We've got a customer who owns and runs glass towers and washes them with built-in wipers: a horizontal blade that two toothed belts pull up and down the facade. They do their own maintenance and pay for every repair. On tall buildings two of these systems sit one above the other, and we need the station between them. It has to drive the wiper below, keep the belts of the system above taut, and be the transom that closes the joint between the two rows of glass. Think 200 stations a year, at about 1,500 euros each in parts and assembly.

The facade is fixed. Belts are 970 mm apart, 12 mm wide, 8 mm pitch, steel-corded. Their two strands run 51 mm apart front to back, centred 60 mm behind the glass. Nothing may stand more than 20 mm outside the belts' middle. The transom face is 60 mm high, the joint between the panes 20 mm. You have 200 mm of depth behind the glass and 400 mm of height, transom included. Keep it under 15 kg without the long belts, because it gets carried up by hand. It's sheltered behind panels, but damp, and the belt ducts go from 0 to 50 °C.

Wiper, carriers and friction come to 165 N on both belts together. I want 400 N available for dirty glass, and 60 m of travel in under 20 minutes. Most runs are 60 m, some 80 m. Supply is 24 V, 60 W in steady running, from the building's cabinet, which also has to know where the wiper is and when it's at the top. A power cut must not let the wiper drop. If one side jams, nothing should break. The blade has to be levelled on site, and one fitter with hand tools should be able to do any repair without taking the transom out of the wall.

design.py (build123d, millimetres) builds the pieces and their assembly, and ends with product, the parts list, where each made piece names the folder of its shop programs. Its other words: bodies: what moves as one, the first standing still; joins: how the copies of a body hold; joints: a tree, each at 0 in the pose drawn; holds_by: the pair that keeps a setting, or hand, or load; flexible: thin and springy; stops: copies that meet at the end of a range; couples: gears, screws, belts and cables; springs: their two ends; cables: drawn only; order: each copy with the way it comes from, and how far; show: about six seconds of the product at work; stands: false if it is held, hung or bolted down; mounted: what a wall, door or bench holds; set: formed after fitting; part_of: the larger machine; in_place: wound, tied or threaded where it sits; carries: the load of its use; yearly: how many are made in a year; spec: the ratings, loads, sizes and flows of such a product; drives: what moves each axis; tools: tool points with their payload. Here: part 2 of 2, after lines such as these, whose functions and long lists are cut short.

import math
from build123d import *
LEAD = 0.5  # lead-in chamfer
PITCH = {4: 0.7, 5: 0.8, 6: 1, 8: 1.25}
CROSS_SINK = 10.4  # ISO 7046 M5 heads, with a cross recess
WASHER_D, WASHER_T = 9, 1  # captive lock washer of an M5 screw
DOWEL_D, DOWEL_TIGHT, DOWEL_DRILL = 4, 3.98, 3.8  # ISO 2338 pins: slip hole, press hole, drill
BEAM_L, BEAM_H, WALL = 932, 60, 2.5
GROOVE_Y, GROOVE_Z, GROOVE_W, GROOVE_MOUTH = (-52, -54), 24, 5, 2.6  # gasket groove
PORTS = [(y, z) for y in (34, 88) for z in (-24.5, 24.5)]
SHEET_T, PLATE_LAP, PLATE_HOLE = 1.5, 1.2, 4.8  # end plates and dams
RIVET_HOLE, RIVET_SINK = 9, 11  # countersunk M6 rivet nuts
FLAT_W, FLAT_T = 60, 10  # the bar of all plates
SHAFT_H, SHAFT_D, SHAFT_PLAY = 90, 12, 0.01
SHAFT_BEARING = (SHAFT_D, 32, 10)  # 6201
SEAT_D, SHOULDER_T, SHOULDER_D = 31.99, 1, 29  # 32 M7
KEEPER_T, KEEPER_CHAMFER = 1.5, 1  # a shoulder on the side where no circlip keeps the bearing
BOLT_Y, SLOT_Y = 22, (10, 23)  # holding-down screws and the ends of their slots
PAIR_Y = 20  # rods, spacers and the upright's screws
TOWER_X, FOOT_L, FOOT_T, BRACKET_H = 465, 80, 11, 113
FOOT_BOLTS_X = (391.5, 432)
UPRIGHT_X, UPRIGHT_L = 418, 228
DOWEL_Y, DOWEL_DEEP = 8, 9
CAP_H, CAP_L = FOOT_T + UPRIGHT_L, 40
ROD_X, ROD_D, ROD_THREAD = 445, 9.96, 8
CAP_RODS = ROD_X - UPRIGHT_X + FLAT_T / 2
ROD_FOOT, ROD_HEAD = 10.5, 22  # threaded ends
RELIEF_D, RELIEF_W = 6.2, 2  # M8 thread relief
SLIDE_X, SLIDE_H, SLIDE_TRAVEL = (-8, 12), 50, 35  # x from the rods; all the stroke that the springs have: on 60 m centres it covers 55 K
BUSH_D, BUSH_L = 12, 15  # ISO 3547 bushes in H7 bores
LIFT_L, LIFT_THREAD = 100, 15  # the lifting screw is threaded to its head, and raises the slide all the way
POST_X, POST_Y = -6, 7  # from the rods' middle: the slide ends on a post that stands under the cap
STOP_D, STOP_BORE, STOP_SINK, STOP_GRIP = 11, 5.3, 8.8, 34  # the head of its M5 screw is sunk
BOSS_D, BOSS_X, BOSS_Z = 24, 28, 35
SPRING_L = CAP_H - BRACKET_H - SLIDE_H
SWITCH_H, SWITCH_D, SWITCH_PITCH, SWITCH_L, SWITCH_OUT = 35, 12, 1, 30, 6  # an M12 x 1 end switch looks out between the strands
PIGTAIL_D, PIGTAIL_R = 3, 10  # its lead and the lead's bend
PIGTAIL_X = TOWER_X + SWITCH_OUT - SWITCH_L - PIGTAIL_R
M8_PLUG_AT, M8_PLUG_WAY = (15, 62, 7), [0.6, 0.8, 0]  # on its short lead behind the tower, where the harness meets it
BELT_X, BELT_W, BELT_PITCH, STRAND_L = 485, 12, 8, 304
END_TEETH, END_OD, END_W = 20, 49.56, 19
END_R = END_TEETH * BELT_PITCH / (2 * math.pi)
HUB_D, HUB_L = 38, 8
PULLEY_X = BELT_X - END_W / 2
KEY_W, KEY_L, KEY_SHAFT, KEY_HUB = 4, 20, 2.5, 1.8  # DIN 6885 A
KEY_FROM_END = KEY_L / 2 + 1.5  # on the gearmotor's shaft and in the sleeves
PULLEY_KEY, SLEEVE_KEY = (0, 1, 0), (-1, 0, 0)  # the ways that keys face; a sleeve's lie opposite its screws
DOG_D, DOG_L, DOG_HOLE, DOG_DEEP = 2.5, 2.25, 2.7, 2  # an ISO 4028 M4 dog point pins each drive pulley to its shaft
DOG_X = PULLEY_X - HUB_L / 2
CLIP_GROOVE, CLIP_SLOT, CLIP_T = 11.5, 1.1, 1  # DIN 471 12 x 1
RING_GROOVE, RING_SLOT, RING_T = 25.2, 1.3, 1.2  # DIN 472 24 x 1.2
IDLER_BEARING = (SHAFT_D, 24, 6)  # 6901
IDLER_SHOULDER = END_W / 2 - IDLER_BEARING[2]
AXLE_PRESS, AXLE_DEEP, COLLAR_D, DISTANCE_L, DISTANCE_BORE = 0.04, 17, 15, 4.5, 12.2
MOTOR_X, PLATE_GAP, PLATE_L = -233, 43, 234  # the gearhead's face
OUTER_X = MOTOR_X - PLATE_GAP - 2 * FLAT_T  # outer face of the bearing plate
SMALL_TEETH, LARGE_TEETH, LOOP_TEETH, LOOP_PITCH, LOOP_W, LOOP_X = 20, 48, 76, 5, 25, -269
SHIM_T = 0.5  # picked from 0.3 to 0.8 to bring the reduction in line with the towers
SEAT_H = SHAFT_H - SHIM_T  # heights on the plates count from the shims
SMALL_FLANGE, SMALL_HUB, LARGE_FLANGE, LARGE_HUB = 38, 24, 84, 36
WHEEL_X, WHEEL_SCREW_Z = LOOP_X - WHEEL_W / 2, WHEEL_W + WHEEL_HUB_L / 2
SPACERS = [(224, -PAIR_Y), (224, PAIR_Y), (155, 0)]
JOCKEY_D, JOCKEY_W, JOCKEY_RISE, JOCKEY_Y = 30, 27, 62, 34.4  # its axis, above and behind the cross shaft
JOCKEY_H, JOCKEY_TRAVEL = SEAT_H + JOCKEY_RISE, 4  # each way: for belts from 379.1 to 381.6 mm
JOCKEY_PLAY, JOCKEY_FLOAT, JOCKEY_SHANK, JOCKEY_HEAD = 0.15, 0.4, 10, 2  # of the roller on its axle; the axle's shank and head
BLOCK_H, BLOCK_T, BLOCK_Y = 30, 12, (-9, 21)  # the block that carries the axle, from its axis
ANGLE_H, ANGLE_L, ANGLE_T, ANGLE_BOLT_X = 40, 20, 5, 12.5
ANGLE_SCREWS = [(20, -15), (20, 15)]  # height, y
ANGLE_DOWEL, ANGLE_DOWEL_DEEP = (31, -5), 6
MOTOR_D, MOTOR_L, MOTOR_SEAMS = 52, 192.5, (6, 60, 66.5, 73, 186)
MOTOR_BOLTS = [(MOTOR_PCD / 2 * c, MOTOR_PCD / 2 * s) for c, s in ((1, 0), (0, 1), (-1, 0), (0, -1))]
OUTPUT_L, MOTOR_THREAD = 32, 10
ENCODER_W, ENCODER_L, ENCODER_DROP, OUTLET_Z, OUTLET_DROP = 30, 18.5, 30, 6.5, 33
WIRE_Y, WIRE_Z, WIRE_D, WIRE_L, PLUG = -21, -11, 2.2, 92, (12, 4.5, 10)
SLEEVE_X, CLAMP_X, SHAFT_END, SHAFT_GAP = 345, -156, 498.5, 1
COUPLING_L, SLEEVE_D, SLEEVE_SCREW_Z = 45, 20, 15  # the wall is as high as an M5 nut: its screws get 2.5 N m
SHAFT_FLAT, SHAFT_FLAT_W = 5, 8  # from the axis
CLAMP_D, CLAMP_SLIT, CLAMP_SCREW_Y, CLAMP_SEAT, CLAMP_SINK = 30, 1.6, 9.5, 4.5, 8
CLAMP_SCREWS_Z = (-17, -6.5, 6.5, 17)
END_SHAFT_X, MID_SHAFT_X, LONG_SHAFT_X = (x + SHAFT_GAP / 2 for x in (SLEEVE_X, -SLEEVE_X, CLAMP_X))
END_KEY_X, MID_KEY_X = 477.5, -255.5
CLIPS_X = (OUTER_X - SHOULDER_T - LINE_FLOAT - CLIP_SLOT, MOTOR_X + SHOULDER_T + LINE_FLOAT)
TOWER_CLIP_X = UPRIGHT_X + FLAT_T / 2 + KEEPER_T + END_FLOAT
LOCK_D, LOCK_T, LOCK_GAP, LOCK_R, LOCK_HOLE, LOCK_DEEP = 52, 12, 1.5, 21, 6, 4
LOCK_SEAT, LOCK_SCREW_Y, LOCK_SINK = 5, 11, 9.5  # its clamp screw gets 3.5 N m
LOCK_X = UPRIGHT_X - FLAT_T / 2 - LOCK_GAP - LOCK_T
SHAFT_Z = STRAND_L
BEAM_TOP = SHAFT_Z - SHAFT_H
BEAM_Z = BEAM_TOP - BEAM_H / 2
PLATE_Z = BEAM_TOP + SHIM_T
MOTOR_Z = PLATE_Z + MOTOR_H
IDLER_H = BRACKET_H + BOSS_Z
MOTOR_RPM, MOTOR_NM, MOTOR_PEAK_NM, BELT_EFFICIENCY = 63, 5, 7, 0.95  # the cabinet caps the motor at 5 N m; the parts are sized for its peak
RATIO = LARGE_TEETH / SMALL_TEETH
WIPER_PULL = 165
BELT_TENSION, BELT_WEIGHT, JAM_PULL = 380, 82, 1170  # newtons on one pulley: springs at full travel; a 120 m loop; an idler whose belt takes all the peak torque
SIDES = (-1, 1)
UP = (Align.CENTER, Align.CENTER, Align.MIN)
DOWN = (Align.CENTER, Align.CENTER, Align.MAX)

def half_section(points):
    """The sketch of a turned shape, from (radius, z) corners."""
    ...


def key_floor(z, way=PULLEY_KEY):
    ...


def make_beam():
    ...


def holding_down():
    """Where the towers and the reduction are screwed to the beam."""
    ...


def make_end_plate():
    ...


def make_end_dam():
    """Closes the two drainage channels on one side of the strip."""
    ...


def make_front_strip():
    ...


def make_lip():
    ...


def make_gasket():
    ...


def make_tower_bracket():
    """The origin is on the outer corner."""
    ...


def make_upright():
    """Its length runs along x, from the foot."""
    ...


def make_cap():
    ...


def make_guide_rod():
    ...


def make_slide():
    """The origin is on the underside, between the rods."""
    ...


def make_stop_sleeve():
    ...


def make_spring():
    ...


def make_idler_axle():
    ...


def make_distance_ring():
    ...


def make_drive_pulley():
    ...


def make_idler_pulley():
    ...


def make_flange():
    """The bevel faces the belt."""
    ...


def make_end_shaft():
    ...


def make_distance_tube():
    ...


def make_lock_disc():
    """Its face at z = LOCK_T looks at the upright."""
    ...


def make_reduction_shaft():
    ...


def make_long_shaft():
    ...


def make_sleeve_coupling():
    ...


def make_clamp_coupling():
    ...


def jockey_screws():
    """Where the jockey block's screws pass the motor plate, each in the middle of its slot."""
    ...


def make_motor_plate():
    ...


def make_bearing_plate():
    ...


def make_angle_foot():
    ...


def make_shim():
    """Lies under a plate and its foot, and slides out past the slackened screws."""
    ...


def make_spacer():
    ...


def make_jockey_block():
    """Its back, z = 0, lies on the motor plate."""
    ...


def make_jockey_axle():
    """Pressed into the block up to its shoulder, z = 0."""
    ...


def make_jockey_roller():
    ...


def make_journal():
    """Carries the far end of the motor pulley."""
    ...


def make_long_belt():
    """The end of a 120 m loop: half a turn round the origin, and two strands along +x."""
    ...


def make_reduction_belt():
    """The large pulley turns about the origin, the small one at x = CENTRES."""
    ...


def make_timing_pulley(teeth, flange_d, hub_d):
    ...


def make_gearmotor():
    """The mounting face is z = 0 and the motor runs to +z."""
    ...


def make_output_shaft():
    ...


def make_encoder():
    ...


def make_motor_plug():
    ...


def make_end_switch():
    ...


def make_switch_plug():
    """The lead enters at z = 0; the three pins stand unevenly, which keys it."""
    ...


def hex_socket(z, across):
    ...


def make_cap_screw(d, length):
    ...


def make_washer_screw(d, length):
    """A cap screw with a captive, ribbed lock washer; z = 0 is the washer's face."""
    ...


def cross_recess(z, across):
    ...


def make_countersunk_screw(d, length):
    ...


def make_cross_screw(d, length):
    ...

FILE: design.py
def make_dog_screw(d, length):
    with BuildPart() as screw:
        revolve(half_section([(0, -length), (DOG_D / 2, -length), (DOG_D / 2, DOG_L - length), (d / 2, DOG_L + LEAD - length), (d / 2, 0), (0, 0)]), Axis.Z)
        extrude(hex_socket(0, d / 2), amount=-2.5, mode=Mode.SUBTRACT)
    return screw.part


def make_set_screw(d, length):
    with BuildPart() as screw:
        Cylinder(d / 2, length, align=DOWN)
        chamfer(screw.edges().sort_by(Axis.Z)[0], LEAD)
        extrude(hex_socket(0, d / 2), amount=-0.39 * length, mode=Mode.SUBTRACT)
    return screw.part


def make_tapping_screw():
    with BuildPart() as screw:
        revolve(half_section([(0, -16), (0.4, -16), (2.1, -12.6), (2.1, 0), (4, 0), (4, 3.5), (0, 3.5)]), Axis.Z)
        fillet(screw.edges().sort_by(Axis.Z)[-1], 1.5)
        extrude(cross_recess(3.5, 4.4), amount=-1.9, mode=Mode.SUBTRACT)
    return screw.part


def make_lock_nut():
    with BuildPart() as nut:
        revolve(half_section([(4, 0), (6.4, 0), (7.6, 0.8), (7.6, 6), (6.4, 6.8), (6.1, 6.8), (6.1, 8.3), (5.2, 9.2), (4, 9.2)]), Axis.Z)
        extrude(hex_socket(0, 13), amount=10, mode=Mode.INTERSECT)
    return nut.part


def make_panel_nut(d, across, thick):
    with BuildPart() as nut:
        extrude(hex_socket(0, across), amount=thick)
        Hole(d / 2)
    return nut.part


def make_rivet_nut():
    """As set, with its collar folded under the wall."""
    r = RIVET_HOLE / 2
    with BuildPart() as nut:
        revolve(half_section([(3, -12), (r, -12), (r, -WALL - 1.6), (6, -WALL - 1.6), (6, -WALL), (r, -WALL),
                              (r, r - RIVET_SINK / 2), (RIVET_SINK / 2, 0), (3.6, 0), (3.6, -4.5), (3, -4.5)]), Axis.Z)
    return nut.part


def make_dowel(length):
    with BuildPart() as dowel:
        Cylinder(DOWEL_D / 2, length, align=UP)
        chamfer(dowel.edges().filter_by(GeomType.CIRCLE), 0.4)
    return dowel.part


def make_key():
    with BuildPart() as key:
        with BuildSketch():
            SlotOverall(KEY_L, KEY_W)
        extrude(amount=KEY_W)
        chamfer(key.edges().filter_by(Plane.XY), 0.2)
    return key.part


def make_inner_ring(d, outside, width):
    with BuildPart() as ring:
        Cylinder(d / 2 + 0.16 * (outside - d), width, align=UP)
        Hole(d / 2)
    return ring.part


def make_outer_ring(d, outside, width):
    """With the seals, which lie a little under its faces and have a raised rim."""
    r, seal, race = outside / 2, d / 2 + 0.16 * (outside - d) + 0.05, outside / 2 - 0.14 * (outside - d)
    rim = race - 0.06 * (outside - d)
    face = [(seal, 0.6), (rim, 0.6), (rim, 0.3), (race, 0.3), (race, 0), (r, 0)]
    with BuildPart() as ring:
        revolve(half_section([*face, *[(x, width - z) for x, z in reversed(face)]]), Axis.Z)
    return ring.part


def make_bush():
    with BuildPart() as bush:
        Cylinder(BUSH_D / 2, BUSH_L, align=UP)
        Hole(5)
        chamfer(bush.edges().filter_by(GeomType.CIRCLE), 0.3)
    return bush.part


def make_shaft_circlip():
    r = CLIP_GROOVE / 2
    with BuildPart() as clip:
        with BuildSketch():
            with Locations((0, 0.35)):
                Circle(r + 1.45)
            Rectangle(10, r + 4, align=(Align.CENTER, Align.MAX))
            Circle(r + 3.3, mode=Mode.INTERSECT)
            Circle(r, mode=Mode.SUBTRACT)
            Rectangle(3.3, r + 4, align=(Align.CENTER, Align.MAX), mode=Mode.SUBTRACT)
            with Locations([(side * 3.35, -6.55) for side in SIDES]):
                Circle(0.85, mode=Mode.SUBTRACT)
        extrude(amount=CLIP_T)
    return clip.part


def make_bore_circlip():
    r = RING_GROOVE / 2
    with BuildPart() as clip:
        with BuildSketch():
            Circle(r)
            with Locations((0, -0.5)):
                Circle(r - 2.1, mode=Mode.SUBTRACT)
            with Locations([(side * 4.8, -9.1) for side in SIDES]):
                Circle(2.1)
                Circle(1, mode=Mode.SUBTRACT)
            Rectangle(5.2, 2 * r, align=(Align.CENTER, Align.MAX), mode=Mode.SUBTRACT)
        extrude(amount=RING_T)
    return clip.part


# ---- Places

def along_x(x, z, way=1, y=0):
    """A piece's z along the beam and its x upward."""
    return Location(Plane((x, y, z), x_dir=(0, 0, 1), z_dir=(way, 0, 0)))


def radial(z, r, way):
    """A screw that points at a shaft from that way, its origin r from the axis."""
    return Location(Plane(Vector(0, 0, z) + Vector(way) * r, z_dir=way))


def switch_plug_at(side):
    return [side * PIGTAIL_X + M8_PLUG_AT[0], M8_PLUG_AT[1], BEAM_TOP + M8_PLUG_AT[2]]


if __name__ == "__main__":
    deck = Location((0, 0, BEAM_TOP))
    middle = Location((0, 0, BEAM_Z))
    towers = [deck * Rot(0, 0, 180), deck]  # left, right
    halves = [middle, middle * Rot(0, 180, 0)]
    rods = [tower * Pos(ROD_X, side * PAIR_Y) for tower in towers for side in SIDES]
    drives = [tower * along_x(PULLEY_X, SHAFT_H) for tower in towers]
    idlers = [tower * along_x(PULLEY_X, IDLER_H) for tower in towers]
    sleeves = [tower * along_x(SLEEVE_X, SHAFT_H) for tower in towers]
    locks = [tower * along_x(LOCK_X, SHAFT_H) for tower in towers]
    rims = [Pos(), Location((0, 0, END_W), (180, 0, 0))]
    outer_plate, inner_plate = along_x(OUTER_X, PLATE_Z, -1), along_x(MOTOR_X, PLATE_Z)
    angles = [Location((OUTER_X, 0, PLATE_Z), (0, 0, 180)), Pos(MOTOR_X, 0, PLATE_Z)]
    jockey = along_x(MOTOR_X - FLAT_T - BLOCK_T, PLATE_Z + JOCKEY_H, -1, JOCKEY_Y)
    small_wheel, large_wheel, clamp_place = along_x(WHEEL_X, MOTOR_Z), along_x(WHEEL_X, SHAFT_Z), along_x(CLAMP_X, SHAFT_Z)
    uprights = [tower * along_x(UPRIGHT_X + FLAT_T / 2, FOOT_T) for tower in towers]
    seats = [tower * along_x(x, SHAFT_H, way) for tower in towers for x, way in ((TOWER_X - SHOULDER_T, -1), (UPRIGHT_X - FLAT_T / 2 + KEEPER_T, 1))]
    seats += [plate * Pos(SEAT_H, 0, SHOULDER_T - FLAT_T) for plate in (outer_plate, inner_plate)] + [along_x(OUTER_X + KEEPER_T, MOTOR_Z)]
    idler_seats = [idler * Pos(0, 0, IDLER_SHOULDER + k * IDLER_BEARING[2]) for idler in idlers for k in range(2)]
    switches = [tower * along_x(TOWER_X, SWITCH_H) for tower in towers]
    stops = [tower * Location((ROD_X + POST_X, POST_Y, CAP_H), (180, 0, 0)) for tower in towers]
    key_top = SHAFT_D / 2 - KEY_SHAFT + KEY_W

    end_plate, end_dam, gasket = make_end_plate(), make_end_dam(), make_gasket()
    bracket, upright, cap, rod, slide, spring = make_tower_bracket(), make_upright(), make_cap(), make_guide_rod(), make_slide(), make_spring()
    axle, distance_ring, idler_pulley, drive_pulley = make_idler_axle(), make_distance_ring(), make_idler_pulley(), make_drive_pulley()
    flange, end_shaft, sleeve, angle_foot, spacer = make_flange(), make_end_shaft(), make_sleeve_coupling(), make_angle_foot(), make_spacer()
    long_belt, bush, key, shaft_clip, bore_clip = make_long_belt(), make_bush(), make_key(), make_shaft_circlip(), make_bore_circlip()
    outer_ring, inner_ring = make_outer_ring(*SHAFT_BEARING), make_inner_ring(*SHAFT_BEARING)
    idler_outer, idler_inner = make_outer_ring(*IDLER_BEARING), make_inner_ring(*IDLER_BEARING)
    m6x20, m6x25, m6x100 = (make_cap_screw(6, length) for length in (20, 25, LIFT_L))
    m5x8, m5x16, m5x40, m4x12 = (make_cap_screw(*size) for size in ((5, 8), (5, 16), (5, 40), (4, 12)))
    sunk_m5x20, sunk_m6x20 = (make_countersunk_screw(d, 20) for d in (5, 6))
    cross_m5x16, cross_m5x14 = (make_cross_screw(5, length) for length in (16, 14))
    washer_m5x20, dog_m4x12, distance_tube, shim = make_washer_screw(5, 20), make_dog_screw(4, 12), make_distance_tube(), make_shim()
    set_m4x10, set_m5x6, set_m5x10 = (make_set_screw(*size) for size in ((4, 10), (5, 6), (5, 10)))
    tapping, lock_nut, rivet_nut, long_dowel, short_dowel = make_tapping_screw(), make_lock_nut(), make_rivet_nut(), make_dowel(16), make_dowel(10)
    stop_sleeve, end_switch, switch_plug, switch_nut = make_stop_sleeve(), make_end_switch(), make_switch_plug(), make_panel_nut(SWITCH_D, 17, 4)
    lock_disc = make_lock_disc()

    assembly = Compound(children=[
        middle * make_beam(),  # Beam-1
        middle * make_front_strip(),  # Front strip-1
        middle * make_lip(),  # Lip-1
        *[half * Pos(0, 0, GROOVE_Z) * gasket for half in halves],  # Gasket
        *[half * Location(Plane.YZ.offset(x)) * end_dam for half in halves for x in (-BEAM_L / 2, BEAM_L / 2 - SHEET_T)],  # End dam
        *[half * Location(Plane.YZ.offset(BEAM_L / 2)) * end_plate for half in halves],  # End plate
        *[half * Location(Plane.YZ.offset(BEAM_L / 2 + SHEET_T)) * Pos(*port) * tapping for half in halves for port in PORTS],  # End screw
        *[deck * Pos(x, y) * rivet_nut for x, y in holding_down()],  # Rivet nut

        *[tower * Pos(TOWER_X, 0) * bracket for tower in towers],  # Tower bracket
        *[tower * Pos(x, side * BOLT_Y, FOOT_T) * m6x25 for tower in towers for x in FOOT_BOLTS_X for side in SIDES],  # Foot screw
        *[place * upright for place in uprights],  # Upright
        *[place * Pos(0, 0, SWITCH_OUT - SWITCH_L) * end_switch for place in switches],  # End switch
        *[place * switch_nut for place in switches],  # Switch nut
        *[Location(Plane(tuple(switch_plug_at(side)), z_dir=tuple(M8_PLUG_WAY))) * switch_plug for side in SIDES],  # Switch plug
        *[place * stop_sleeve for place in stops],  # Stop sleeve
        *[place * Pos(0, 0, STOP_GRIP) * m5x40 for place in stops],  # Stop screw
        *[tower * Location((UPRIGHT_X, side * PAIR_Y, 0), (180, 0, 0)) * sunk_m5x20 for tower in towers for side in SIDES],  # Upright screw
        *[tower * Pos(UPRIGHT_X, side * DOWEL_Y, FOOT_T - 8) * long_dowel for tower in towers for side in SIDES],  # Upright dowel
        *[tower * Pos(ROD_X - CAP_RODS, 0, CAP_H + FLAT_T) * cap for tower in towers],  # Cap
        *[tower * Pos(UPRIGHT_X, side * PAIR_Y, CAP_H + FLAT_T) * washer_m5x20 for tower in towers for side in SIDES],  # Cap screw
        *[place * Pos(0, 0, FOOT_T) * rod for place in rods],  # Guide rod
        *[place * Location((0, 0, CAP_H + FLAT_T), (0, 0, 30)) * lock_nut for place in rods],  # Rod nut
        *[place * Pos(0, 0, CAP_H - SPRING_L) * spring for place in rods],  # Spring
        *[tower * Pos(ROD_X, 0, BRACKET_H) * slide for tower in towers],  # Slide
        *[place * Pos(0, 0, BRACKET_H + z) * bush for place in rods for z in (0, SLIDE_H - BUSH_L)],  # Bush
        *[tower * Pos(ROD_X, 0, CAP_H + FLAT_T) * m6x100 for tower in towers],  # Lifting screw
        *[tower * along_x(ROD_X + BOSS_X, IDLER_H) * axle for tower in towers],  # Idler axle
        *[place * idler_pulley for place in idlers],  # Idler pulley
        *[place * rim * flange for place in idlers for rim in rims],  # Idler flange
        *[place * idler_outer for place in idler_seats],  # Idler bearing outer ring
        *[place * idler_inner for place in idler_seats],  # Idler bearing inner ring
        *[place * Pos(0, 0, END_W - IDLER_SHOULDER + 0.05) * bore_clip for place in idlers],  # Bore circlip
        *[place * Pos(0, 0, END_W - IDLER_SHOULDER) * distance_ring for place in idlers],  # Distance ring
        *[place * Pos(0, 0, END_W - IDLER_SHOULDER + DISTANCE_L + 0.05) * shaft_clip for place in idlers],  # Axle circlip
        *[tower * along_x(BELT_X, IDLER_H) * long_belt for tower in towers],  # Upper belt

        *[tower * along_x(END_SHAFT_X, SHAFT_H) * end_shaft for tower in towers],  # End shaft
        *[place * drive_pulley for place in drives],  # Drive pulley
        *[place * rim * flange for place in drives for rim in rims],  # Drive flange
        *[place * Location(key_floor(END_KEY_X - PULLEY_X)) * key for place in drives],  # Key
        *[place * radial(-HUB_L / 2, key_top + 10, (0, 1, 0)) * set_m4x10 for place in drives],  # Hub set screw
        *[place * radial(DOG_X - PULLEY_X, SHAFT_D / 2 - DOG_DEEP + 12, SLEEVE_KEY) * dog_m4x12 for place in drives],  # Dog screw
        *[tower * along_x(BELT_X, SHAFT_H) * Rot(0, 0, 180) * long_belt for tower in towers],  # Wiper belt
        *[place * sleeve for place in sleeves],  # Sleeve coupling
        *[place * Location(key_floor(side * (KEY_FROM_END + SHAFT_GAP / 2), SLEEVE_KEY)) * key for place in sleeves for side in SIDES],  # Sleeve key
        *[place * radial(side * SLEEVE_SCREW_Z, SHAFT_FLAT + 8, (1, 0, 0)) * m5x8 for place in sleeves for side in SIDES],  # Sleeve screw
        along_x(MID_SHAFT_X, SHAFT_Z) * make_reduction_shaft(),  # Reduction shaft-1
        along_x(LONG_SHAFT_X, SHAFT_Z) * make_long_shaft(),  # Long shaft-1
        clamp_place * make_clamp_coupling(),  # Clamp coupling-1
        *[clamp_place * Pos(0, CLAMP_SCREW_Y) * radial(z, CLAMP_SEAT, (1, 0, 0)) * m4x12 for z in CLAMP_SCREWS_Z],  # Clamp screw
        *[place * outer_ring for place in seats],  # Bearing outer ring
        *[place * inner_ring for place in seats],  # Bearing inner ring
        *[along_x(x + 0.05, SHAFT_Z) * shaft_clip for x in CLIPS_X],  # Shaft circlip
        *[tower * along_x(TOWER_CLIP_X + 0.05, SHAFT_H) * shaft_clip for tower in towers],  # Tower circlip
        *[tower * along_x(TOWER_CLIP_X + CLIP_SLOT, SHAFT_H) * distance_tube for tower in towers],  # Distance tube
        *[place * lock_disc for place in locks],  # Lock disc
        *[place * Pos(0, LOCK_SCREW_Y) * radial(LOCK_T / 2, LOCK_SEAT, (1, 0, 0)) * m5x16 for place in locks],  # Disc screw
        *[place * Location((0, -LOCK_R, 1), (180, 0, 0)) * set_m5x10 for place in locks],  # Lock screw

        inner_plate * make_motor_plate(),  # Motor plate-1
        outer_plate * make_bearing_plate(),  # Bearing plate-1
        *[place * angle_foot for place in angles],  # Angle foot
        *[place * Pos(0, 0, -SHIM_T) * shim for place in angles],  # Shim
        *[place * Pos(*hole, ANGLE_T) * cross_m5x14 for place in (outer_plate, inner_plate) for hole in ANGLE_SCREWS],  # Angle screw
        *[place * Pos(*ANGLE_DOWEL, -5) * short_dowel for place in (outer_plate, inner_plate)],  # Angle dowel
        *[place * Pos(ANGLE_BOLT_X, side * BOLT_Y, ANGLE_T) * m6x20 for place in angles for side in SIDES],  # Base screw
        *[along_x(MOTOR_X - FLAT_T, PLATE_Z + h, -1, y) * spacer for h, y in SPACERS],  # Spacer
        *[outer_plate * Pos(*hole) * m6x20 for hole in SPACERS],  # Spacer screw
        *[inner_plate * Pos(*hole) * sunk_m6x20 for hole in SPACERS],  # Plate screw
        inner_plate * Pos(JOCKEY_H, -JOCKEY_Y, -FLAT_T) * make_jockey_block(),  # Jockey block-1
        jockey * make_jockey_axle(),  # Jockey axle-1
        jockey * Pos(0, 0, JOCKEY_FLOAT / 2) * make_jockey_roller(),  # Jockey roller-1
        *[inner_plate * Pos(*hole) * washer_m5x20 for hole in jockey_screws()],  # Jockey screw
        large_wheel * make_timing_pulley(LARGE_TEETH, LARGE_FLANGE, LARGE_HUB),  # Shaft pulley-1
        large_wheel * Location(key_floor(MID_KEY_X - WHEEL_X)) * key,  # Key-3
        *[large_wheel * radial(WHEEL_SCREW_Z, r + 10, way) * set_m5x10 for r, way in ((SHAFT_D / 2, (1, 0, 0)), (key_top, (0, 1, 0)))],  # Pulley set screw
        small_wheel * make_timing_pulley(SMALL_TEETH, SMALL_FLANGE, SMALL_HUB),  # Motor pulley-1
        along_x(MOTOR_X - OUTPUT_L, MOTOR_Z) * Location(key_floor(KEY_FROM_END)) * key,  # Key-4
        *[small_wheel * radial(WHEEL_SCREW_Z, r + 6, way) * set_m5x6 for r, way in ((SHAFT_D / 2, (1, 0, 0)), (key_top, (0, 1, 0)))],  # Motor set screw
        along_x(WHEEL_X, MOTOR_Z, -1) * make_journal(),  # Journal-1
        along_x(LOOP_X, SHAFT_Z) * make_reduction_belt(),  # Reduction belt-1
        along_x(MOTOR_X, MOTOR_Z) * make_gearmotor(),  # Gearmotor-1
        along_x(MOTOR_X - OUTPUT_L, MOTOR_Z) * make_output_shaft(),  # Gearmotor shaft-1
        along_x(MOTOR_X + MOTOR_L, MOTOR_Z) * make_encoder(),  # Encoder-1
        Location((MOTOR_X + MOTOR_L + WIRE_L, WIRE_Y, MOTOR_Z + WIRE_Z)) * make_motor_plug(),  # Motor plug-1
        *[along_x(MOTOR_X - FLAT_T, MOTOR_Z, -1) * Pos(*hole) * cross_m5x16 for hole in MOTOR_BOLTS],  # Motor screw
    ])


# ---- The product

PLATE_ALLOY, PROFILE_ALLOY, SHEET_ALLOY, STAINLESS = "aluminium 6061-T6", "aluminium 6063-T6", "aluminium 5052-H32", "stainless steel 304"
A4, HARD_STAINLESS, CLIP_STEEL = "stainless steel 316", "stainless steel 440C", "stainless spring steel"
NATURAL, DARK, BRIGHT, DULL = "aluminium", "dark grey anodised aluminium", "stainless steel", "#606064 stainless steel"


def some(name, *numbers):
    return [f"{name}-{n}" for n in numbers]


def share(name, each, n=1):
    """The copies of tower n, which has so many of them."""
    return some(name, *range(each * (n - 1) + 1, each * n + 1))


def made(folder, material, finish):
    return {"folder": folder, "material": material, "finish": finish}


def bought(name, material, finish, grams, *threads):
    return {"bought": name, "material": material, "finish": finish, "grams": grams, **({"threads": list(threads)} if threads else {})}


def standard(name, material=A4, finish=BRIGHT):
    return {"bought": name, "material": material, "finish": finish}


def thread(d, start, end, male=False, pitch=None):
    return {"male": male, "d": d, "pitch": pitch or PITCH[d], "from": start, "to": end}


def special_screw(name, d, start, end, grams):
    """A stainless screw whose thread runs from start to end below its origin."""
    return bought(name, A4, BRIGHT, grams, thread(d, [0, 0, -start], [0, 0, -end], male=True))


def hub_threads(hub_d):
    z, r = WHEEL_SCREW_Z, SHAFT_D / 2
    return thread(5, [r, 0, z], [hub_d / 2, 0, z]), thread(5, [0, r + KEY_HUB, z], [0, hub_d / 2, z])


def put(copies, way=None, travel=0):
    return {"put": [copies] if isinstance(copies, str) else copies, **({"from": way, "travel": travel} if way else {})}


def bearing(n, kind="Bearing"):
    return [f"{kind} outer ring-{n}", f"{kind} inner ring-{n}"]


ABOVE, BELOW, LEFT, RIGHT, FRONT, REAR = [0, 0, 1], [0, 0, -1], [-1, 0, 0], [1, 0, 0], [0, -1, 0], [0, 1, 0]
ENDS = [(1, "left", -1), (2, "right", 1)]
GEARMOTOR = "planetary gear motor 52 mm, 24 V 2.2 A, 63 rpm, 5 N m, 50:1, keyed shaft, with built-in spring-applied brake, encoder and plug"
END_SWITCH = "inductive proximity switch M12x1, 24 V, 4 mm range, normally closed, with lead and M8 plug"
LONG_BELT = "timing belt HTD 8M, 12 wide, polyurethane with ten stainless cords, open length"


def tower_order(n, name, side):
    out, inboard, key_side = [side, 0, 0], [-side, 0, 0], [0, -side, 0]
    return [
        {"group": f"{name} upright", "steps": [put(f"Upright-{n}"), put(bearing(2 * n), out, 20)]},
        {"group": f"{name} end shaft", "steps": [
            put(f"End shaft-{n}"), put(f"Tower circlip-{n}", inboard, 90), put(f"Distance tube-{n}", out, 80)]},
        {"group": f"{name} drive pulley", "steps": [
            put(f"Drive pulley-{n}"), put(f"Drive flange-{2 * n - 1}", inboard, 20), put(f"Drive flange-{2 * n}", out, 20)]},
        {"group": f"{name} tower", "steps": [
            put(f"Tower bracket-{n}"), put(bearing(2 * n - 1), inboard, 90), put(f"@{name} end shaft", inboard, 130),
            put(f"@{name} upright", inboard, 90), put(share("Upright dowel", 2, n), BELOW, 25), put(share("Upright screw", 2, n), BELOW, 30),
            put(f"Key-{n}", key_side, 40), put(f"@{name} drive pulley", out, 40), put(f"Dog screw-{n}", BELOW, 90), put(f"Hub set screw-{n}", key_side, 30),
            put(f"Lock disc-{n}", inboard, 90), put(f"Disc screw-{n}", ABOVE, 60), put(f"Lock screw-{n}", inboard, 20),
            put(f"Sleeve key-{2 * n}", BELOW, 95)]},
        put(f"@{name} tower", out, 140),
        put(share("Foot screw", 4, n), ABOVE, 270),
        put(share("Sleeve screw", 2, n), ABOVE, 170),
        put([f"End switch-{n}", f"Switch plug-{n}"], out, 90),
        put(f"Switch nut-{n}", out, 40),
        put(f"Wiper belt-{n}", ABOVE, 470),
        put(share("Guide rod", 2, n), ABOVE, 250),
        {"group": f"{name} idler", "steps": [
            put(f"Idler pulley-{n}"), put(f"Idler flange-{2 * n - 1}", inboard, 20), put(f"Idler flange-{2 * n}", out, 20),
            put(bearing(2 * n - 1, "Idler bearing"), out, 25), put(bearing(2 * n, "Idler bearing"), out, 25), put(f"Bore circlip-{n}", out, 15)]},
        {"group": f"{name} slide", "steps": [
            put(f"Slide-{n}"), put(share("Bush", 4, n)[::2], BELOW, 20), put(share("Bush", 4, n)[1::2], ABOVE, 20),
            put(f"Idler axle-{n}", out, 25), put(f"@{name} idler", out, 35), put(f"Distance ring-{n}", out, 15), put(f"Axle circlip-{n}", out, 15)]},
        put(f"@{name} slide", ABOVE, 160),
        put(share("Spring", 2, n), ABOVE, 110),
        {"group": f"{name} cap", "steps": [put(f"Cap-{n}"), put(f"Stop sleeve-{n}", BELOW, 10), put(f"Stop screw-{n}", BELOW, 50)]},
        put(f"@{name} cap", ABOVE, 70),
        put(share("Rod nut", 2, n), ABOVE, 20),
        put(share("Cap screw", 2, n), ABOVE, 45),
        put(f"Lifting screw-{n}", ABOVE, 120),
        {"put": [f"Upper belt-{n}"], "in_place": "threaded"},
    ]


def motor_wire(z):
    rear = MOTOR_X + MOTOR_L
    return {"d": WIRE_D, "finish": "light grey plastic", "through": [["frame", [x, WIRE_Y, MOTOR_Z + WIRE_Z + z], RIGHT] for x in (rear, rear + WIRE_L)]}


def encoder_wire(y):
    """A core of the dark lead, which serves encoder and brake."""
    x, z = MOTOR_X + MOTOR_L + OUTLET_Z, MOTOR_Z - OUTLET_DROP
    return {"d": 1, "finish": "black plastic", "through": [
        ["frame", [x, y, z], BELOW], ["frame", [x + 8, y, z - 9], RIGHT], ["frame", [x + WIRE_L, y, z - 9], RIGHT]]}


def switch_cable(side):
    """From an end switch, back between upright and rod, and down to its plug."""
    x, z = side * PIGTAIL_X, BEAM_TOP + SWITCH_H
    return {"d": PIGTAIL_D, "finish": "black rubber", "through": [
        ["frame", [x + side * PIGTAIL_R, 0, z], [-side, 0, 0]], ["frame", [x, PIGTAIL_R, z], REAR], ["frame", [x, BOLT_Y, z], REAR],
        ["frame", switch_plug_at(side), M8_PLUG_WAY]]}


product = {
    "name": "Facade window cleaner: wiper drive and tension station",
    "yearly": 200,
    "part_of": "facade window cleaning system",
    "stands": False,
    "mounted": ["Beam-1"],  # the facade's brackets hold the transom, and its panels guard the open drive; both are left out
    "pieces": {
        "Beam": made("beam", PROFILE_ALLOY, NATURAL),
        "Front strip": made("front_strip", "PVC", "#f8f8f8 plastic"),
        "Lip": made("lip", "rubber EPDM", "black rubber"),
        "Gasket": made("gasket", "rubber EPDM", "#b4b4b4 rubber"),
        "End dam": made("end_dam", SHEET_ALLOY, NATURAL),
        "End plate": made("end_plate", SHEET_ALLOY, NATURAL),
        "Tower bracket": {**made("tower_bracket", PLATE_ALLOY, DARK), "threads": [
            thread(ROD_THREAD, [ROD_X - TOWER_X, side * PAIR_Y, 0], [ROD_X - TOWER_X, side * PAIR_Y, FOOT_T]) for side in SIDES] + [
            thread(SWITCH_D, [0, 0, SWITCH_H], [-FLAT_T, 0, SWITCH_H], pitch=SWITCH_PITCH)]},
        "Upright": made("upright", PLATE_ALLOY, NATURAL),
        "Cap": made("cap", PLATE_ALLOY, NATURAL),
        "Guide rod": {**made("guide_rod", STAINLESS, "#77736a steel"), "threads": [
            thread(ROD_THREAD, [0, 0, -RELIEF_W], [0, 0, -ROD_FOOT], male=True),
            thread(ROD_THREAD, [0, 0, UPRIGHT_L + RELIEF_W], [0, 0, UPRIGHT_L + ROD_HEAD], male=True)]},
        "Spring": made("spring", STAINLESS, BRIGHT),  # spring-hard 1.4310 wire
        "Slide": made("slide", PLATE_ALLOY, NATURAL),
        "Stop sleeve": made("stop_sleeve", STAINLESS, BRIGHT),
        "Idler axle": made("idler_axle", STAINLESS, BRIGHT),
        "Distance ring": made("distance_ring", STAINLESS, BRIGHT),
        "Idler pulley": made("idler_pulley", PLATE_ALLOY, DARK),
        "Idler flange": made("flange", PLATE_ALLOY, DARK),
        "Drive pulley": made("drive_pulley", PLATE_ALLOY, NATURAL),
        "Drive flange": made("flange", PLATE_ALLOY, NATURAL),
        "End shaft": made("end_shaft", STAINLESS, BRIGHT),  # cold-drawn bar that yields at 350 MPa or more
        "Distance tube": made("distance_tube", STAINLESS, BRIGHT),
        "Lock disc": made("lock_disc", PLATE_ALLOY, NATURAL),
        "Reduction shaft": made("reduction_shaft", STAINLESS, "#c8c0b0 stainless steel"),
        "Long shaft": made("long_shaft", STAINLESS, BRIGHT),
        "Sleeve coupling": made("sleeve_coupling", STAINLESS, BRIGHT),
        "Clamp coupling": made("clamp_coupling", STAINLESS, "#8c8c96 steel"),
        "Motor plate": made("motor_plate", PLATE_ALLOY, NATURAL),
        "Bearing plate": made("bearing_plate", PLATE_ALLOY, NATURAL),
        "Angle foot": made("angle_foot", PROFILE_ALLOY, NATURAL),
        "Shim": made("shim", STAINLESS, BRIGHT),
        "Spacer": made("spacer", PLATE_ALLOY, NATURAL),
        "Jockey block": made("jockey_block", PLATE_ALLOY, NATURAL),

        "Jockey axle": made("jockey_axle", STAINLESS, BRIGHT),
        "Jockey roller": made("jockey_roller", "acetal (POM)", "black plastic"),
        "Journal": made("journal", STAINLESS, BRIGHT),

        "Gearmotor": bought(GEARMOTOR, "steel", "light grey paint", 1890, *[thread(5, [*at, 0], [*at, MOTOR_THREAD]) for at in MOTOR_BOLTS]),
        "Gearmotor shaft": bought(GEARMOTOR, "steel C45", "steel", 35),
        "Encoder": bought(GEARMOTOR, "PBT", "light grey plastic", 20),
        "Motor plug": bought(GEARMOTOR, "PA6", "light grey plastic", 1),
        "Motor pulley": bought("timing pulley HTD 5M, 20 teeth, 25 mm belt, bore 12, keyway", "aluminium 6061", NATURAL, 55, *hub_threads(SMALL_HUB)),
        "Shaft pulley": bought("timing pulley HTD 5M, 48 teeth, 25 mm belt, bore 12, keyway", "aluminium 6061", NATURAL, 360, *hub_threads(LARGE_HUB)),
        "Reduction belt": {**bought("timing belt round-tooth 5 mm, 25 wide, endless, 380 long, 76 teeth", "rubber", "black rubber", 32), "flexible": True},
        "Wiper belt": {**bought(LONG_BELT, "TPU", "#d80c10 rubber", 48), "flexible": True},
        "Upper belt": {**bought(LONG_BELT, "TPU", "#d80c10 rubber", 48), "flexible": True},
        "Bearing outer ring": standard("BEARING 6201", HARD_STAINLESS),
        "Bearing inner ring": standard("BEARING 6201", HARD_STAINLESS),
        "Idler bearing outer ring": standard("BEARING 6901", HARD_STAINLESS),
        "Idler bearing inner ring": standard("BEARING 6901", HARD_STAINLESS),
        "Bush": bought("wrapped composite bush 10 x 12 x 15", "stainless steel strip with PTFE lining", BRIGHT, 3.9),
        **{name: bought("parallel key DIN6885 A 4 x 4 x 20, stainless", A4, BRIGHT, 2.4) for name in ("Key", "Sleeve key")},
        **{name: bought("shaft circlip DIN 471 12 x 1, groove 11.5 x 1.1", CLIP_STEEL, BRIGHT, 0.5) for name in ("Shaft circlip", "Tower circlip", "Axle circlip")},
        "Bore circlip": bought("bore circlip DIN 472 24 x 1.2, groove 25.2 x 1.3", CLIP_STEEL, BRIGHT, 1.4),
        "Rivet nut": {**bought("blind rivet nut M6, countersunk head, sheet 1.5-4, stainless", STAINLESS, BRIGHT, 3.6,
                               thread(6, [0, 0, -4.5], [0, 0, -12])), "set": True},
        "End switch": bought(END_SWITCH, "PBT", "dark grey plastic", 10, thread(SWITCH_D, [0, 0, 0], [0, 0, SWITCH_L], male=True, pitch=SWITCH_PITCH)),
        "Switch plug": bought(END_SWITCH, "PA6", "black plastic", 4),
        "Switch nut": bought("thin panel nut M12x1, hexagon 17, 4 thick, PBT", "PBT", "dark grey plastic", 0.8,
                             thread(SWITCH_D, [0, 0, 0], [0, 0, 4], pitch=SWITCH_PITCH)),
        "End screw": standard("TAPPING 4.2x16", finish=DULL),
        "Upright dowel": standard("ISO2338 4x16"),
        "Angle dowel": standard("ISO2338 4x10"),
        "Rod nut": standard("ISO7040 M8"),
        # Nylon patches keep the lifting screws and the lock screws where they are set
        "Lock screw": special_screw("set screw ISO 4026 M5x10 with nylon patch", 5, 0, 10, 1.4),
        "Lifting screw": special_screw("socket cap screw M6x100, threaded to the head", 6, 0, LIFT_L, 21),
        # The screws below, and the studs of the rods, are set with medium thread-locker
        "Foot screw": standard("ISO4762 M6x25"),
        "Base screw": standard("ISO4762 M6x20"),
        "Spacer screw": standard("ISO4762 M6x20", finish="#c4c46a stainless steel"),
        **{name: special_screw("socket cap screw M5x20 with captive lock washer", 5, 0, 20 - WASHER_T, 5) for name in ("Cap screw", "Jockey screw")},
        "Stop screw": standard("ISO4762 M5x40"),
        "Sleeve screw": standard("ISO4762 M5x8"),
        "Clamp screw": standard("ISO4762 M4x12", finish=DULL),
        "Disc screw": standard("ISO4762 M5x16"),
        "Upright screw": standard("ISO10642 M5x20"),
        "Plate screw": standard("ISO10642 M6x20"),
        "Motor screw": special_screw("countersunk screw ISO 7046 M5x16, cross recess", 5, (CROSS_SINK - 5) / 2, 16, 2.6),
        "Angle screw": special_screw("countersunk screw ISO 7046 M5x14, cross recess", 5, (CROSS_SINK - 5) / 2, 14, 2.3),
        "Dog screw": special_screw("set screw ISO 4028 M4x12, dog point", 4, 0, 12 - DOG_L, 0.8),
        "Hub set screw": standard("ISO4026 M4x10"),
        "Pulley set screw": standard("ISO4026 M5x10"),
        "Motor set screw": standard("ISO4026 M5x6"),
    },
    "bodies": {
        "frame": ["Beam-1"],
        "motor output": ["Gearmotor shaft-1", "Motor pulley-1", "Key-4", "Journal-1", "Bearing inner ring-7", *share("Motor set screw", 2)],
        "jockey": ["Jockey roller-1"],
        "cross shaft": ["Reduction shaft-1", "Long shaft-1", "Clamp coupling-1", "Shaft pulley-1", *share("End shaft", 2), *share("Sleeve coupling", 2),
                        *share("Sleeve screw", 4), *share("Clamp screw", 4), *share("Drive pulley", 2), *share("Drive flange", 4), *share("Key", 3),
                        *share("Hub set screw", 2), *share("Pulley set screw", 2), *share("Shaft circlip", 2), *share("Tower circlip", 2),
                        *share("Distance tube", 2), *share("Sleeve key", 4), *share("Dog screw", 2), *share("Bearing inner ring", 6),
                        *share("Lock disc", 2), *share("Disc screw", 2), *share("Lock screw", 2)],
        **{f"{name} slide": [f"Slide-{n}", f"Idler axle-{n}", f"Distance ring-{n}", f"Axle circlip-{n}", f"Lifting screw-{n}", f"Upper belt-{n}",
                             *share("Bush", 4, n), *share("Idler bearing inner ring", 2, n)] for n, name, _ in ENDS},
        **{f"{name} idler": [f"Idler pulley-{n}", f"Bore circlip-{n}", *share("Idler flange", 2, n), *share("Idler bearing outer ring", 2, n)]
           for n, name, _ in ENDS},
    },
    "joins": [
        ["Front strip-1", "Beam-1", "snap"],
        ["Lip-1", "Front strip-1", "snap"],
        *[[copy, "Beam-1", "snap"] for copy in share("Gasket", 2)],
        *[[copy, "Beam-1", "glue"] for copy in share("End dam", 4)],  # sealant
        *[[copy, "Beam-1", "stake"] for copy in share("Rivet nut", 12)],  # pulled up with a setting tool
        *[[f"Bearing outer ring-{n}", housing, "press"] for n, housing in enumerate(
            ["Tower bracket-1", "Upright-1", "Tower bracket-2", "Upright-2", "Bearing plate-1", "Motor plate-1", "Bearing plate-1"], 1)],
        *[[copy, f"{holder}-{n}", "press"] for n, _, _ in ENDS for name, each, holder in (
            ("Bush", 4, "Slide"), ("Idler axle", 1, "Slide"), ("Idler bearing outer ring", 2, "Idler pulley"), ("Idler flange", 2, "Idler pulley"),
            ("Drive flange", 2, "Drive pulley"), ("Upright dowel", 2, "Tower bracket")) for copy in share(name, each, n)],
        *[pair for n, _, _ in ENDS for pair in ([f"Shaft circlip-{n}", "Reduction shaft-1", "snap"], [f"Axle circlip-{n}", f"Idler axle-{n}", "snap"],
                                                [f"Bore circlip-{n}", f"Idler pulley-{n}", "snap"])],
        *[[f"Tower circlip-{n}", f"End shaft-{n}", "snap"] for n, _, _ in ENDS],
        *[[f"Lock disc-{n}", f"End shaft-{n}", "clamp"] for n, _, _ in ENDS],
        ["Angle dowel-1", "Bearing plate-1", "press"],
        ["Angle dowel-2", "Motor plate-1", "press"],
        ["Journal-1", "Motor pulley-1", "press"],
        ["Jockey axle-1", "Jockey block-1", "press"],
        ["Clamp coupling-1", "Reduction shaft-1", "clamp"],
        ["Clamp coupling-1", "Long shaft-1", "clamp"],
    ],
    "joints": [
        {"name": "wiper drive", "type": "hinge", "on": "frame", "moves": "cross shaft", "at": [LOOP_X, 0, SHAFT_Z], "axis": RIGHT},
        {"name": "motor", "type": "hinge", "on": "frame", "moves": "motor output", "at": [LOOP_X, 0, MOTOR_Z], "axis": RIGHT},
        {"name": "jockey", "type": "hinge", "on": "frame", "moves": "jockey", "at": [LOOP_X, JOCKEY_Y, PLATE_Z + JOCKEY_H], "axis": RIGHT},
        # The pull of the upper belt lifts each slide against its springs. At 20 C, with the slide screwed right up, the belt is joined three teeth
        # short of snug (six on 80 m centres): the slide settles at two thirds of its travel, and floats from -2 to 54 C (5 to 51 C)
        *[{"name": f"{name} tension", "type": "slide", "on": "frame", "moves": f"{name} slide", "at": [side * ROD_X, 0, BEAM_TOP + IDLER_H],
           "axis": ABOVE, "range": [0, SLIDE_TRAVEL], "holds_by": "load"} for _, name, side in ENDS],
        *[{"name": f"{name} idler", "type": "hinge", "on": f"{name} slide", "moves": f"{name} idler", "at": [side * BELT_X, 0, BEAM_TOP + IDLER_H],
           "axis": RIGHT} for _, name, side in ENDS],
    ],
    "stops": [{"joint": f"{name} tension", "at": at, "between": [f"Slide-{n}", f"{stop}-{n}"]}
              for n, name, _ in ENDS for at, stop in ((0, "Tower bracket"), (SLIDE_TRAVEL, "Stop sleeve"))],
    "couples": [{"follows": "motor", "drive": "wiper drive", "ratio": RATIO, "between": ["Motor pulley-1", "Shaft pulley-1"], "belt": "Reduction belt-1"},
                {"follows": "jockey", "drive": "wiper drive", "between": ["Jockey roller-1", "Shaft pulley-1"], "belt": "Reduction belt-1", "crossed": True}],
    "springs": [{"copy": copy, "from": [f"{name} slide", [side * ROD_X, side * y, BEAM_TOP + CAP_H - SPRING_L]],
                 "to": ["frame", [side * ROD_X, side * y, BEAM_TOP + CAP_H]]}
                for n, name, side in ENDS for copy, y in zip(share("Spring", 2, n), (-PAIR_Y, PAIR_Y))],
    "drives": [{"joint": "wiper drive", "by": ["Gearmotor-1", "Gearmotor shaft-1"], "rated": MOTOR_NM * RATIO * BELT_EFFICIENCY,
                "peak": MOTOR_PEAK_NM * RATIO * BELT_EFFICIENCY, "speed": MOTOR_RPM * 6 / RATIO, "brake": True}],
    # The wiper hangs on the front strands, as much as 80 m below; its load stands where they leave the pulleys
    "tools": [{"on": f"Drive pulley-{n}", "at": [side * BELT_X, -END_R, SHAFT_Z], "payload_kg": WIPER_PULL / 2 / 9.81} for n, _, side in ENDS],
    "carries": [{"on": share("Drive pulley", 2), "newtons": 2 * (BELT_TENSION + BELT_WEIGHT) + WIPER_PULL}],
    # Supply (24 V SELV), fuses (motor and brake 4 A, the brake's branch 0.5 A slow, sensors 0.5 A), driver, stop button and a lockable switch
    # for each system's motor and brakes are in the building's control cabinet.
    # 24 V motor rail, capped at the motor's rated 2.2 A and so at 5 N m: the cabinet's current-limited H-bridge, behind the emergency stop's contactor,
    #   reaches the motor through the keyed two-pole plug (9 A) and two 0.75 mm2 wires. On the way down, where the wiper's weight
    #   helps, it trips at 0.8 A, so that a wiper that sticks stops the drive before its belts go slack
    # 24 V brake rail, 0.3 A: the cabinet's brake output, behind the same fuse and contactor and then its branch fuse, reaches the coil by two 0.14 mm2 cores
    #   of the dark lead. It opens the brake only while the bridge drives and the encoder follows. Without current the brake holds
    #   0.5 N m at the rotor, where the hanging wiper asks 0.035
    # 5 V encoder rail, 40 mA: the dark lead's other four cores (+5 V, 0 V, A, B) go to the cabinet's counter. All six end open, for terminals.
    # 24 V sensor rail, 30 mA: the harness takes the M8 plug (+24 V, 0 V, signal) of each normally closed end switch to an input of its own.
    #   A steel flag stands up from each carrier in the belt's duct. It passes across the switch's face at 3 mm, and can run on 30 mm.
    #   The switches at the lower end, and the carriers' buffers, belong to the guide rails
    "cables": [*[motor_wire(side * 1.2) for side in SIDES], *[encoder_wire(1.1 * (k - 2.5)) for k in range(6)], *[switch_cable(side) for side in SIDES]],
    "order": [
        put("Beam-1"),
        put(share("Rivet nut", 12), ABOVE, 20),
        put(share("Gasket", 2), FRONT, 15),
        put(some("End dam", 1, 4), LEFT, 10),
        put(some("End dam", 2, 3), RIGHT, 10),
        put("Front strip-1", FRONT, 30),
        put("Lip-1", FRONT, 20),
        put("End plate-1", RIGHT, 10),
        put("End plate-2", LEFT, 10),
        put(share("End screw", 4, 1), RIGHT, 25),
        put(share("End screw", 4, 2), LEFT, 25),
        {"group": "motor pulley", "steps": [put("Motor pulley-1"), put("Journal-1", LEFT, 25)]},
        {"group": "belt set", "steps": [
            put("Reduction shaft-1"), put("Key-3", FRONT, 10), put("Shaft pulley-1", LEFT, 110),
            put("Pulley set screw-1", ABOVE, 45), put("Pulley set screw-2", FRONT, 45),
            {"put": ["Reduction belt-1"], "in_place": "wound"},  # endless, and looped over the flange
            {"put": ["@motor pulley"], "path": [[0, 0, -35], [-60, 0, 0]]}]},
        {"group": "bearing plate", "steps": [
            put("Bearing plate-1"), put(bearing(5), LEFT, 20), put(bearing(7), RIGHT, 20),
            put("Angle dowel-1", LEFT, 15), put("Angle foot-1", LEFT, 15), put(share("Angle screw", 2, 1), LEFT, 35)]},
        {"group": "jockey", "steps": [put("Jockey axle-1"), put("Jockey roller-1", RIGHT, 45), put("Jockey block-1", RIGHT, 20)]},
        {"group": "reduction", "steps": [
            put("Motor plate-1"), put(bearing(6), RIGHT, 20),
            put("Angle dowel-2", RIGHT, 15), put("Angle foot-2", RIGHT, 15), put(share("Angle screw", 2, 2), RIGHT, 35),
            put(["Gearmotor-1", "Gearmotor shaft-1", "Encoder-1", "Motor plug-1"], RIGHT, 60), put(share("Motor screw", 4), LEFT, 45),
            put("Key-4", FRONT, 35), put("@belt set", LEFT, 120), put(share("Spacer", 3), LEFT, 120), put(share("Plate screw", 3), RIGHT, 30),
            put("@bearing plate", LEFT, 70), put(share("Spacer screw", 3), LEFT, 75),
            put("Motor set screw-1", ABOVE, 45), put("Motor set screw-2", FRONT, 45),
            put("Shaft circlip-1", LEFT, 55), put("Shaft circlip-2", RIGHT, 85), put("Sleeve key-1", BELOW, 95),
            put("@jockey", REAR, 40), put(share("Jockey screw", 2), RIGHT, 30)]},
        put(share("Shim", 2), ABOVE, 10),
        put("@reduction", ABOVE, 20),
        put(share("Base screw", 4), ABOVE, 30),
        put("Sleeve coupling-1", LEFT, 40),
        put("Clamp coupling-1", RIGHT, 40),
        put("Long shaft-1", RIGHT, 40),
        put("Sleeve key-3", BELOW, 20),
        put("Sleeve coupling-2", RIGHT, 40),
        *[step for end in ENDS for step in tower_order(*end)],
        put(share("Clamp screw", 4), ABOVE, 30),
    ],
    "show": [
        {"move": {"left tension": 28, "right tension": 28}, "seconds": 1},
        {"move": {"wiper drive": 360, "left idler": -360, "right idler": -360, "left tension": 17, "right tension": 17}, "seconds": 2.4, "steady": True},
        {"move": {"wiper drive": 0, "left idler": 0, "right idler": 0, "left tension": 28, "right tension": 28}, "seconds": 2.4, "steady": True},
        {"move": {"left tension": 0, "right tension": 0}, "seconds": 1},
    ],
    "spec": {
        "grams": 13300,
        "size": [999, 197, 666],
        "volts": 24,
        "watts": 60,
        "loads": [{"joint": "wiper drive", "newton_metres": MOTOR_NM * RATIO * BELT_EFFICIENCY},
                  *[{"on": f"Idler pulley-{n}", "newtons": JAM_PULL, "way": ABOVE} for n, _, _ in ENDS]],
    },
}
